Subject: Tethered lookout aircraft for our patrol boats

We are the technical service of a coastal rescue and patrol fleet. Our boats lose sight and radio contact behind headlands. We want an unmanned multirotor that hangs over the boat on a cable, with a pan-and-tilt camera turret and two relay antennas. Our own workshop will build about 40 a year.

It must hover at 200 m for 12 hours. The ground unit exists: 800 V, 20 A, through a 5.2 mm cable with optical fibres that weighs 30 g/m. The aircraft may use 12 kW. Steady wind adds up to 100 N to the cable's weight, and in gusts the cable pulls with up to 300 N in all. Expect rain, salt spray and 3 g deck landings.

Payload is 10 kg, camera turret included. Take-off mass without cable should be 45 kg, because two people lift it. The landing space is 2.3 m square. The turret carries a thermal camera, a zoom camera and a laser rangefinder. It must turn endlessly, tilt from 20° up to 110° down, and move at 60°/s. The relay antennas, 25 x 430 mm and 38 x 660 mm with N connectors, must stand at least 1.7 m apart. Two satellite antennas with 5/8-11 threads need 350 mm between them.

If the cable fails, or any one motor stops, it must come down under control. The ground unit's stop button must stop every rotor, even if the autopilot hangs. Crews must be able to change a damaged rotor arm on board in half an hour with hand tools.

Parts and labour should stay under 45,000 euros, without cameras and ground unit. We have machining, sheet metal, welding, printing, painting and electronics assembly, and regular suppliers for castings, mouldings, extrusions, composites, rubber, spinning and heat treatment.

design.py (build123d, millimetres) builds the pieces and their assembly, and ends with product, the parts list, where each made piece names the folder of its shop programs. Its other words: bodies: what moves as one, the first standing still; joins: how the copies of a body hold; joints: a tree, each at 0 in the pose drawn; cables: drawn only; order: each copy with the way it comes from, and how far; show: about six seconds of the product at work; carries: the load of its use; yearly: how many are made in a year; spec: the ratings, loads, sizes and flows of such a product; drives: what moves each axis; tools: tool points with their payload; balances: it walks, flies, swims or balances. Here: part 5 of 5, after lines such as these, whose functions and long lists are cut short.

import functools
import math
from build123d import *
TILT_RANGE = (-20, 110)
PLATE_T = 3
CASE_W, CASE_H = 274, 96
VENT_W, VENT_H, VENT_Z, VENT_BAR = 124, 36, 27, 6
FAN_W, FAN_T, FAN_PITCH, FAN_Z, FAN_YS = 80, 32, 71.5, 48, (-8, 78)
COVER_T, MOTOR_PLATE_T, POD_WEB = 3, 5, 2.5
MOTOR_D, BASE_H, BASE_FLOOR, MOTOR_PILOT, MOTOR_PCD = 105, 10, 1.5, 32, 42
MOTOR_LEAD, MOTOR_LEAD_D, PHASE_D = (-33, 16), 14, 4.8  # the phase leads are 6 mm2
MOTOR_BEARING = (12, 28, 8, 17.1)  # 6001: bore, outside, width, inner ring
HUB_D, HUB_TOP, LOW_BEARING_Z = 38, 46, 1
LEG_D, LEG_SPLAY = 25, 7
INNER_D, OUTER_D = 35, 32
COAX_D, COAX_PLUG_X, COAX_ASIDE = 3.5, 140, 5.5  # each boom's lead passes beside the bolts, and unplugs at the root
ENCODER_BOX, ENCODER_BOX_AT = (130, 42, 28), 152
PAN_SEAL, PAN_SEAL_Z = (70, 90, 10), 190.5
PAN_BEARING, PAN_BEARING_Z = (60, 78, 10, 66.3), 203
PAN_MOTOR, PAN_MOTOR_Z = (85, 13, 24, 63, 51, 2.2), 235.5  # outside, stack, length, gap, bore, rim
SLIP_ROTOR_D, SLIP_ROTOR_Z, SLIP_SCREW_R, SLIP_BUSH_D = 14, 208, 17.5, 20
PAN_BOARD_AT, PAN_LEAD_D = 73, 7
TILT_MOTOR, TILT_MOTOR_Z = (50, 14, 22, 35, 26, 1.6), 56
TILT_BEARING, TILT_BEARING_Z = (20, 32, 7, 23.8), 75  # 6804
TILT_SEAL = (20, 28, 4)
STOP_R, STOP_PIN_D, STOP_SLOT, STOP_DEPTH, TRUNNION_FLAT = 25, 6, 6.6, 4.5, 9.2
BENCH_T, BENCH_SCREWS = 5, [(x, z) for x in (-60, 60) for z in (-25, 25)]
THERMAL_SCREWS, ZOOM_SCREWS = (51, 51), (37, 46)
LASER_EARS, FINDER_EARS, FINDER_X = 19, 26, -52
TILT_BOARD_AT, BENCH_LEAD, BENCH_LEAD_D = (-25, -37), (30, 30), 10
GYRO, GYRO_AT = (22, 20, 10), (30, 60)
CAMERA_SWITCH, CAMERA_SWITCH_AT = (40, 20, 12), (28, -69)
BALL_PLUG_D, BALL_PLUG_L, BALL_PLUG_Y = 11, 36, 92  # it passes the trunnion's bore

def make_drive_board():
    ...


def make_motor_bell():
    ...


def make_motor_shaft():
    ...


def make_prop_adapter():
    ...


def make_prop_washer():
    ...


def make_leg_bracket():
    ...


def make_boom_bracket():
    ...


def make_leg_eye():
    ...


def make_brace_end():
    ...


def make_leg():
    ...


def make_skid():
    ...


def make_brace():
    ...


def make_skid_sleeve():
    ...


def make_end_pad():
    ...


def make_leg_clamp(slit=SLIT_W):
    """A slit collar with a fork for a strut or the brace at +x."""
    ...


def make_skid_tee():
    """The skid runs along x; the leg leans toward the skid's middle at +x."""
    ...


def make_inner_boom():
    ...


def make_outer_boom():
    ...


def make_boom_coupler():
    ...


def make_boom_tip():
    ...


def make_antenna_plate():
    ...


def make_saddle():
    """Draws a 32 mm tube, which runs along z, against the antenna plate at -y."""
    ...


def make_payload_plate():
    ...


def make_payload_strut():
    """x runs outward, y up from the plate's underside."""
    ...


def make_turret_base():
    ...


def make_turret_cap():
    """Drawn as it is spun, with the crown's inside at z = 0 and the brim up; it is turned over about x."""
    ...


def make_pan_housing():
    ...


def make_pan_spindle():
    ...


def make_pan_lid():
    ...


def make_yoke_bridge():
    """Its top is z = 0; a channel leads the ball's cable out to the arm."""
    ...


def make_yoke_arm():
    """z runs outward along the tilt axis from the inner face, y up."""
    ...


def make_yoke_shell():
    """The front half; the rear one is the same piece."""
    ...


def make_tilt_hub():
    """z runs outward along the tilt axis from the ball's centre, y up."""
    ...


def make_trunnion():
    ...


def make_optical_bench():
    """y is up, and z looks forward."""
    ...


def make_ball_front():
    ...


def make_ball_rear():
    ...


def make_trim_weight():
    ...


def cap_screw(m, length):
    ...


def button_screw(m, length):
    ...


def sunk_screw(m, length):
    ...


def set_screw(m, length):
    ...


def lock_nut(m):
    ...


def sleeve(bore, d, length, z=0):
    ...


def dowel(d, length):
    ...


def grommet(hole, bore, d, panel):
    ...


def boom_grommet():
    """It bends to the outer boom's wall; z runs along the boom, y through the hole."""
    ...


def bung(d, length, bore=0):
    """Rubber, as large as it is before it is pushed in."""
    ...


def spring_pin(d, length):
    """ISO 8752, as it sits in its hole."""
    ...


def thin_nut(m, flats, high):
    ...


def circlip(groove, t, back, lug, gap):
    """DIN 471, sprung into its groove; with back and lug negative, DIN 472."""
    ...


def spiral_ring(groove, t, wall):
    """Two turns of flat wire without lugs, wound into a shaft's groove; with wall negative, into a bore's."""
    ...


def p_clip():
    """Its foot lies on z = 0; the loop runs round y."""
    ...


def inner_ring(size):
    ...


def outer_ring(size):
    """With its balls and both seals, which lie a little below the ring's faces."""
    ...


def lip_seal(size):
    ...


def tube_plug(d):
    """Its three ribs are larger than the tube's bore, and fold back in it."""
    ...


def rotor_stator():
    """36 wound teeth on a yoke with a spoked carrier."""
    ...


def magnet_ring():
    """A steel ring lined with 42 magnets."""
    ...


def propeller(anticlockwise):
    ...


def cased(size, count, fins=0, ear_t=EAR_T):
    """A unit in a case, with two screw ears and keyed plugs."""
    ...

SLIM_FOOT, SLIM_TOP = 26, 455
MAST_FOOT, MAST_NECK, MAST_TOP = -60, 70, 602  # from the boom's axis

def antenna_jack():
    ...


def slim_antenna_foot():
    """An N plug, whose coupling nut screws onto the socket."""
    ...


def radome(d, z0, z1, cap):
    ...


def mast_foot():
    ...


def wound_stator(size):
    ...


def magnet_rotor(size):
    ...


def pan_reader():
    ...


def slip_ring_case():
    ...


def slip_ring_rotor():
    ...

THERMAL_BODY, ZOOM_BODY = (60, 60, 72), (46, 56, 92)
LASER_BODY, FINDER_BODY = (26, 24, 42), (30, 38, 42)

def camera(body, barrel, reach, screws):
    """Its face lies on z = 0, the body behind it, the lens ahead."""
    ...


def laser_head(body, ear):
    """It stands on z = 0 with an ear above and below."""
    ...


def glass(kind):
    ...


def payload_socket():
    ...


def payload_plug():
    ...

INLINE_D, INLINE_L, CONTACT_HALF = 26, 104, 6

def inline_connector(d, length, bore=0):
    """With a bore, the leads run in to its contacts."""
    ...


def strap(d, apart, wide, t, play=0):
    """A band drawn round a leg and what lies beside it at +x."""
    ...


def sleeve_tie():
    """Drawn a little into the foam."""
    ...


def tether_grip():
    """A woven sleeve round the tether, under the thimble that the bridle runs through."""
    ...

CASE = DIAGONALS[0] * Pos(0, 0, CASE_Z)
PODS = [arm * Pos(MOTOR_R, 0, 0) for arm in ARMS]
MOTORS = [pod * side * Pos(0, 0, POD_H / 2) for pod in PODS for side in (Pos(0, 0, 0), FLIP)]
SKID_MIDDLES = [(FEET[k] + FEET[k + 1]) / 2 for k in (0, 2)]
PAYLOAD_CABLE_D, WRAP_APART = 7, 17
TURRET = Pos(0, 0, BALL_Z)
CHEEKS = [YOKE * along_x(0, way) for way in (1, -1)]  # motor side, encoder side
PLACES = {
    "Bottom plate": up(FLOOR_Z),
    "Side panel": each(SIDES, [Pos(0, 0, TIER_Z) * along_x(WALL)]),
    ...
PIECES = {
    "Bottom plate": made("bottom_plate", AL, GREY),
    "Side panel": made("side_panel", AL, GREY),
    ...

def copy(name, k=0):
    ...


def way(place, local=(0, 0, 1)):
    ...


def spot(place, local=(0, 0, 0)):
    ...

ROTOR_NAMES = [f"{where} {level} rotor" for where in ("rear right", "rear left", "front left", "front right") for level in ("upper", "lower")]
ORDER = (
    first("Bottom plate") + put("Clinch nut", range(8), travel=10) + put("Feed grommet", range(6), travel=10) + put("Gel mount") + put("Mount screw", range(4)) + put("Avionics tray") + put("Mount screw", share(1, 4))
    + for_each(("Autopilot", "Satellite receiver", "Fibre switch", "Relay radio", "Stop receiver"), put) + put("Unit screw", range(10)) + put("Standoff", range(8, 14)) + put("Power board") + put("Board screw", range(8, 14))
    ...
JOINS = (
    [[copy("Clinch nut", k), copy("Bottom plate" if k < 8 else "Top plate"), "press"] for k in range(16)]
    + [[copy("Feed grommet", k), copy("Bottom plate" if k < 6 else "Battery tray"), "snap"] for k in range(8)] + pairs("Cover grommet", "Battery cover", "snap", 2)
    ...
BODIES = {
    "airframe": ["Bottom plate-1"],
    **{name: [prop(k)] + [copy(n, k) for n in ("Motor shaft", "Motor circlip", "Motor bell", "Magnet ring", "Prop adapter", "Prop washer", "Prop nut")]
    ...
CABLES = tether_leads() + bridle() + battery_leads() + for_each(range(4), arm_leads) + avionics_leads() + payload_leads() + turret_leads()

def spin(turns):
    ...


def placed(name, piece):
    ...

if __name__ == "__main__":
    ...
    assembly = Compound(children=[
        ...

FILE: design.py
        *placed("Motor grommet", grommet(MOTOR_LEAD_D, 11, 16.4, MOTOR_PLATE_T + BASE_FLOOR)),  # Motor grommet
        *placed("Motor stator", rotor_stator()),  # Motor stator
        *placed("Motor bearing outer ring", outer_ring(MOTOR_BEARING)),  # Motor bearing outer ring
        *placed("Motor bearing inner ring", inner_ring(MOTOR_BEARING)),  # Motor bearing inner ring
        *placed("Motor shaft", make_motor_shaft()),  # Motor shaft
        *placed("Motor circlip", circlip(11.5, 1, 1.8, 3.3, 2.4)),  # Motor circlip
        *placed("Motor bell", make_motor_bell()),  # Motor bell
        *placed("Magnet ring", magnet_ring()),  # Magnet ring
        *placed("Prop adapter", make_prop_adapter()),  # Prop adapter
        *placed("Prop dowel", dowel(4, 30)),  # Prop dowel
        *placed("Anticlockwise propeller", propeller(True)),  # Anticlockwise propeller
        *placed("Clockwise propeller", propeller(False)),  # Clockwise propeller
        *placed("Prop washer", make_prop_washer()),  # Prop washer
        *placed("Prop nut", lock_nut(10)),  # Prop nut
        *placed("Boom bracket", make_boom_bracket()),  # Boom bracket
        *placed("Leg bracket", make_leg_bracket()),  # Leg bracket
        *placed("Bracket screw", cap_screw(6, 25)),  # Bracket screw
        *placed("Leg eye", make_leg_eye()),  # Leg eye
        *placed("Leg bolt", cap_screw(6, 50)),  # Leg bolt
        *placed("Leg nut", lock_nut(6)),  # Leg nut
        *placed("Dark leg", make_leg()),  # Dark leg
        *placed("White leg", make_leg()),  # White leg
        *placed("Frame clamp", make_leg_clamp()),  # Frame clamp
        *placed("Brace clamp", make_leg_clamp()),  # Brace clamp
        *placed("Clamp pinch screw", cap_screw(4, 16)),  # Clamp pinch screw
        *placed("Fork bolt", cap_screw(5, 25)),  # Fork bolt
        *placed("Fork nut", lock_nut(5)),  # Fork nut
        *placed("Brace end", make_brace_end()),  # Brace end
        *placed("Brace", make_brace()),  # Brace
        *placed("Skid tee", make_skid_tee()),  # Skid tee
        *placed("Tee pin", spring_pin(4, 30)),  # Tee pin
        *placed("Tee screw", cap_screw(4, 20)),  # Tee screw
        *placed("Tee nut", lock_nut(4)),  # Tee nut
        *placed("Skid", make_skid()),  # Skid
        *placed("Skid sleeve", make_skid_sleeve()),  # Skid sleeve
        *placed("Skid plug", tube_plug(LEG_D)),  # Skid plug
        *placed("End pad", make_end_pad()),  # End pad
        *placed("Sleeve tie", sleeve_tie()),  # Sleeve tie
        *placed("Tether connector", inline_connector(INLINE_D, INLINE_L)),  # Tether connector
        *placed("Cable tie", strap(INLINE_D, (LEG_D + INLINE_D) / 2, 5, 1.2)),  # Cable tie
        *placed("Cable wrap", strap(PAYLOAD_CABLE_D + 1, WRAP_APART, 38, 1.5, 0.05)),  # Cable wrap
        *placed("Tether grip", tether_grip()),  # Tether grip
        *placed("Inner boom", make_inner_boom()),  # Inner boom
        *placed("Boom coupler", make_boom_coupler()),  # Boom coupler
        *placed("Outer boom", make_outer_boom()),  # Outer boom
        *placed("Boom bolt", cap_screw(5, 50)),  # Boom bolt
        *placed("Boom nut", lock_nut(5)),  # Boom nut
        *placed("Boom pinch screw", cap_screw(4, 16)),  # Boom pinch screw
        *placed("Boom coax plug", inline_connector(9, 30, COAX_D)),  # Boom coax plug
        *placed("Boom grommet", boom_grommet()),  # Boom grommet
        *placed("Boom tip", make_boom_tip()),  # Boom tip
        *placed("Boom plug", tube_plug(OUTER_D)),  # Boom plug
        *placed("Antenna socket", antenna_jack()),  # Antenna socket
        *placed("Antenna socket screw", button_screw(3, 8)),  # Antenna socket screw
        *placed("Slim antenna foot", slim_antenna_foot()),  # Slim antenna foot
        *placed("Slim antenna radome", radome(25, SLIM_FOOT, SLIM_TOP, 16)),  # Slim antenna radome
        *placed("Antenna plate", make_antenna_plate()),  # Antenna plate
        *placed("Saddle", make_saddle()),  # Saddle
        *placed("Saddle screw", cap_screw(5, 30)),  # Saddle screw
        *placed("Thick antenna foot", mast_foot()),  # Thick antenna foot
        *placed("Thick antenna radome", radome(38, MAST_NECK, MAST_TOP, 36)),  # Thick antenna radome
        *placed("Payload plate", make_payload_plate()),  # Payload plate
        *placed("Payload strut", make_payload_strut()),  # Payload strut
        *placed("Strut screw", cap_screw(3, 12)),  # Strut screw
        *placed("Video encoder", cased(ENCODER_BOX, 3)),  # Video encoder
        *placed("Turret base", make_turret_base()),  # Turret base
        *placed("Turret screw", cap_screw(4, 8)),  # Turret screw
        *placed("Turret cap", make_turret_cap()),  # Turret cap
        *placed("Cap screw", button_screw(3, 6)),  # Cap screw
        *placed("Payload socket", payload_socket()),  # Payload socket
        *placed("Payload socket nut", thin_nut(16, 20, 3)),  # Payload socket nut
        *placed("Payload plug", payload_plug()),  # Payload plug
        *placed("Pan housing", make_pan_housing()),  # Pan housing
        *placed("Housing screw", cap_screw(4, 10)),  # Housing screw
        *placed("Pan seal", lip_seal(PAN_SEAL)),  # Pan seal
        *placed("Pan bearing outer ring", outer_ring(PAN_BEARING)),  # Pan bearing outer ring
        *placed("Pan bearing inner ring", inner_ring(PAN_BEARING)),  # Pan bearing inner ring
        *placed("Housing circlip", spiral_ring(81, 2.5, -5)),  # Housing circlip
        *placed("Spindle circlip", spiral_ring(57, 2, 4.5)),  # Spindle circlip
        *placed("Pan stator", wound_stator(PAN_MOTOR)),  # Pan stator
        *placed("Pan rotor", magnet_rotor(PAN_MOTOR)),  # Pan rotor
        *placed("Pan spindle", make_pan_spindle()),  # Pan spindle
        *placed("Pan encoder ring", sleeve(40, 62, 5)),  # Pan encoder ring
        *placed("Pan encoder reader", pan_reader()),  # Pan encoder reader
        *placed("Pan lid", make_pan_lid()),  # Pan lid
        *placed("Lid grommet", grommet(PAN_LEAD_D, 4, 8.6, PLATE_T)),  # Lid grommet
        *placed("Lid screw", cap_screw(3, 8)),  # Lid screw
        *placed("Slip ring bush", bung(SLIP_BUSH_D + 0.6, 10, SLIP_ROTOR_D - 0.6)),  # Slip ring bush
        *placed("Slip ring case", slip_ring_case()),  # Slip ring case
        *placed("Slip ring rotor", slip_ring_rotor()),  # Slip ring rotor
        *placed("Drive board", make_drive_board()),  # Drive board
        *placed("Yoke bridge", make_yoke_bridge()),  # Yoke bridge
        *placed("Bridge screw", sunk_screw(4, 20)),  # Bridge screw
        *placed("Yoke arm", make_yoke_arm()),  # Yoke arm
        *placed("Yoke arm screw", cap_screw(4, 16)),  # Yoke arm screw
        *placed("Stop pin", dowel(STOP_PIN_D, 16)),  # Stop pin
        *placed("Trunnion", make_trunnion()),  # Trunnion
        *placed("Trunnion bung", bung(14.4, 8)),  # Trunnion bung
        *placed("Trunnion cable bung", bung(14.4, 8, 4)),  # Trunnion cable bung

        *placed("Trunnion circlip", circlip(19, 1.2, 2.6, 4, 3)),  # Trunnion circlip
        *placed("Trunnion set screw", set_screw(4, 20)),  # Trunnion set screw
        *placed("Ball connector", inline_connector(BALL_PLUG_D, BALL_PLUG_L)),  # Ball connector
        *placed("Connector clip", p_clip()),  # Connector clip
        *placed("Clip screw", cap_screw(3, 8)),  # Clip screw
        *placed("Yoke shell", make_yoke_shell()),  # Yoke shell
        *placed("Yoke shell screw", cap_screw(3, 12)),  # Yoke shell screw
        *placed("Tilt hub", make_tilt_hub()),  # Tilt hub
        *placed("Tilt seal", lip_seal(TILT_SEAL)),  # Tilt seal
        *placed("Tilt bearing outer ring", outer_ring(TILT_BEARING)),  # Tilt bearing outer ring
        *placed("Tilt bearing inner ring", inner_ring(TILT_BEARING)),  # Tilt bearing inner ring
        *placed("Tilt stator", wound_stator(TILT_MOTOR)),  # Tilt stator
        *placed("Tilt rotor", magnet_rotor(TILT_MOTOR)),  # Tilt rotor
        *placed("Tilt encoder reader", sleeve(30, TILT_MOTOR[0], 6)),  # Tilt encoder reader
        *placed("Tilt encoder ring", sleeve(TILT_MOTOR[4], 40, 5)),  # Tilt encoder ring
        *placed("Optical bench", make_optical_bench()),  # Optical bench
        *placed("Bench grommet", grommet(BENCH_LEAD_D, 6, 11.6, BENCH_T)),  # Bench grommet
        *placed("Bench screw", sunk_screw(3, 12)),  # Bench screw
        *placed("Thermal camera", camera(THERMAL_BODY, 60, 30, THERMAL_SCREWS)),  # Thermal camera
        *placed("Zoom camera", camera(ZOOM_BODY, 44, 48, ZOOM_SCREWS)),  # Zoom camera
        *placed("Camera screw", cap_screw(3, 10)),  # Camera screw
        *placed("Laser emitter", laser_head(LASER_BODY, LASER_EARS)),  # Laser emitter
        *placed("Laser receiver", laser_head(FINDER_BODY, FINDER_EARS)),  # Laser receiver
        *placed("Laser screw", cap_screw(3, 8)),  # Laser screw
        *placed("Gyro", cased(GYRO, 1)),  # Gyro
        *placed("Camera switch", cased(CAMERA_SWITCH, 4)),  # Camera switch
        *placed("Sensor screw", cap_screw(3, 8)),  # Sensor screw
        *placed("Ball front", make_ball_front()),  # Ball front
        *placed("Ball rear", make_ball_rear()),  # Ball rear
        *placed("Thermal window", glass("thermal")),  # Thermal window
        *placed("Laser window", glass("laser")),  # Laser window
        *placed("Finder window", glass("finder")),  # Finder window
        *placed("Zoom window", glass("zoom")),  # Zoom window
        *placed("Ball insert", sleeve(3, 4, 6, -6)),  # Ball insert
        *placed("Trim weight", make_trim_weight()),  # Trim weight
        *placed("Trim screw", cap_screw(3, 20)),  # Trim screw
        *placed("Ball screw", cap_screw(3, 10)),  # Ball screw
    ])

product = {
    "name": "Tethered coaxial octocopter with sensor turret",
    "yearly": 40,
    "pieces": PIECES,
    "bodies": BODIES,
    "joins": JOINS,
    "joints": [{"name": name, "type": "hinge", "on": "airframe", "moves": name, "at": spot(MOTORS[k], (0, 0, HUB_TOP / 2)), "axis": [0, 0, 1]} for k, name in enumerate(ROTOR_NAMES)]
    + [{"name": "pan", "type": "hinge", "on": "airframe", "moves": "yoke", "at": spot(TURRET, (0, 0, PAN_BEARING_Z + PAN_BEARING[2])), "axis": [0, 0, 1]},
       {"name": "tilt", "type": "hinge", "on": "yoke", "moves": "ball", "at": spot(TURRET), "axis": way(CHEEKS[0]), "range": list(TILT_RANGE)}],
    # The rotor motors give their rated torque at 54 A in the phases and their peak at 70 A; the speed is that without a propeller.
    "drives": [{"joint": name, "by": [copy("Motor stator", k), copy("Magnet ring", k)], "rated": 6.4, "peak": 8.4, "speed": 21600} for k, name in enumerate(ROTOR_NAMES)]
    + [{"joint": "pan", "by": ["Pan stator-1", "Pan rotor-1"], "rated": 1.4, "peak": 2.8, "speed": 60}, {"joint": "tilt", "by": ["Tilt stator-1", "Tilt rotor-1"], "rated": 0.42, "peak": 0.84, "speed": 60}],
    "tools": [{"on": "Payload plate-1", "at": spot(TURRET), "payload_kg": 10}],  # the turret as drawn is part of these 10 kg
    "carries": [{"on": ["Payload plate-1"], "newtons": 100}],
    "balances": True,
    # Rails, each with its source:
    #   800 V 20 A   ground unit, which makes up the tether's drop, by the connector and the fused inlet filter (25 A), to four isolated converters, which are set to 11.7 kW together and then draw 15 A;
    #                the tether's drain wire earths the filter's case; 4 mm2 leads go on to the stud in the converter case, and from it to each converter
    #   50 V 234 A   converters, by 10 mm2 leads, to the busbars; every branch leaves through the fuse block
    #   44 V 400 A   two packs in series, by 25 mm2 leads, plugs, fuse, ideal diode and latching contactor, to the busbars: for peaks over 11.7 kW, and for a descent
    #                of two minutes (200 A, 400 A at full thrust) when the tether fails; they are charged on the ground, through their plugs
    #   24 V 5 A     power board, from its 15 A branch by 2.5 mm2 leads: pan and tilt motors, 4 A at their peaks
    #   24 V 2 A     power board, from the branch: drive boards' logic, encoders, gyro, cameras, their switch, rangefinder, video encoder, 1 A
    #   12 V 4 A     power board, from the branch: two fans, fibre switch, 2.1 A
    #   12 V 4 A     power board, from the branch or the battery fuse's tap, whichever is higher: radio, stop receiver, contactor coils, 3.1 A in a coil's pulse
    #   5 V 2 A      twice, one from the branch and one from branch or tap: the autopilot's two inputs, and through it the satellite receiver, 1 A
    # Each rotor motor: its own speed controller (80 A) in the pod by three 6 mm2 phase leads; that has a 6 mm2 pair behind a 70 A fuse and a CAN lead from the autopilot, through the arm's plug.
    # Each controller limits its phases to 70 A, and its draw from the bus to 50 A.
    # No brakes or encoders: the controllers freewheel and the air slows the rotors, so nothing is fed back into the bus.
    # Lamps: the upper speed controller's 12 V output. Fans: a lead each from the power board.
    # Contactor: the autopilot pulses its closing or opening coil through the power board; it keeps its state through a reset or a dead rail.
    # Pan motor and encoder: the first drive board, under the cap, fed by the payload cable, plug and socket; its gyro socket stays empty, as the rates come over the bus.
    # Tilt motor, encoder and gyro: the second drive board, in the ball, fed by the slip ring, the ball connector and the lead through the left trunnion; both axes hold the gyro's rates at zero.
    # Cameras and rangefinder: a port each on the camera switch, which hangs on that board's outgoing plug. Video: encoder, fibre switch, the tether's fibres.
    # Satellite antennas: coaxial leads to the receiver. Boom antennas: coaxial leads and plugs to the radio. Stub antenna: to the stop receiver.
    # Apart from the 50 V pairs, the battery leads, the motors' phases and the earth leads, each line is a cable of several cores
    # The guarded stop button on the ground unit cuts the 800 V and calls the stop receiver, whose contact fires the opening coil and blocks the closing one without the autopilot:
    # all drives are then dead. If only the tether fails, the aircraft lands on its battery.
    "cables": CABLES,
    "order": ORDER,
    "show": [{"move": {**spin(3), "pan": 50, "tilt": 35}, "seconds": 1.5, "steady": True}, {"move": {**spin(7), "pan": -60, "tilt": 90}, "seconds": 2, "steady": True},
             {"move": {**spin(11), "pan": -150, "tilt": -10}, "seconds": 2, "steady": True}, {"move": {**spin(15), "pan": 0, "tilt": 0}, "seconds": 2, "steady": True}],
    "spec": {"grams": 45000, "volts": 800, "watts": 12000,
             "flows": [{"of": "air", "in": spot(CASE, (5 - CASE_W / 2, VENT_W / 2, VENT_Z)), "out": spot(PLACES["Fan"][0], (0, FAN_W / 3, 5))}],  # the converters' cooling
             "loads": [{"on": "Pod frame-1", "newtons": 270, "way": [0, 0, 1], "at": spot(PODS[0])}, {"on": "Skid-1", "newtons": 150, "way": [0, 0, -1], "at": spot(Pos(SKID_MIDDLES[0]))}]},
}
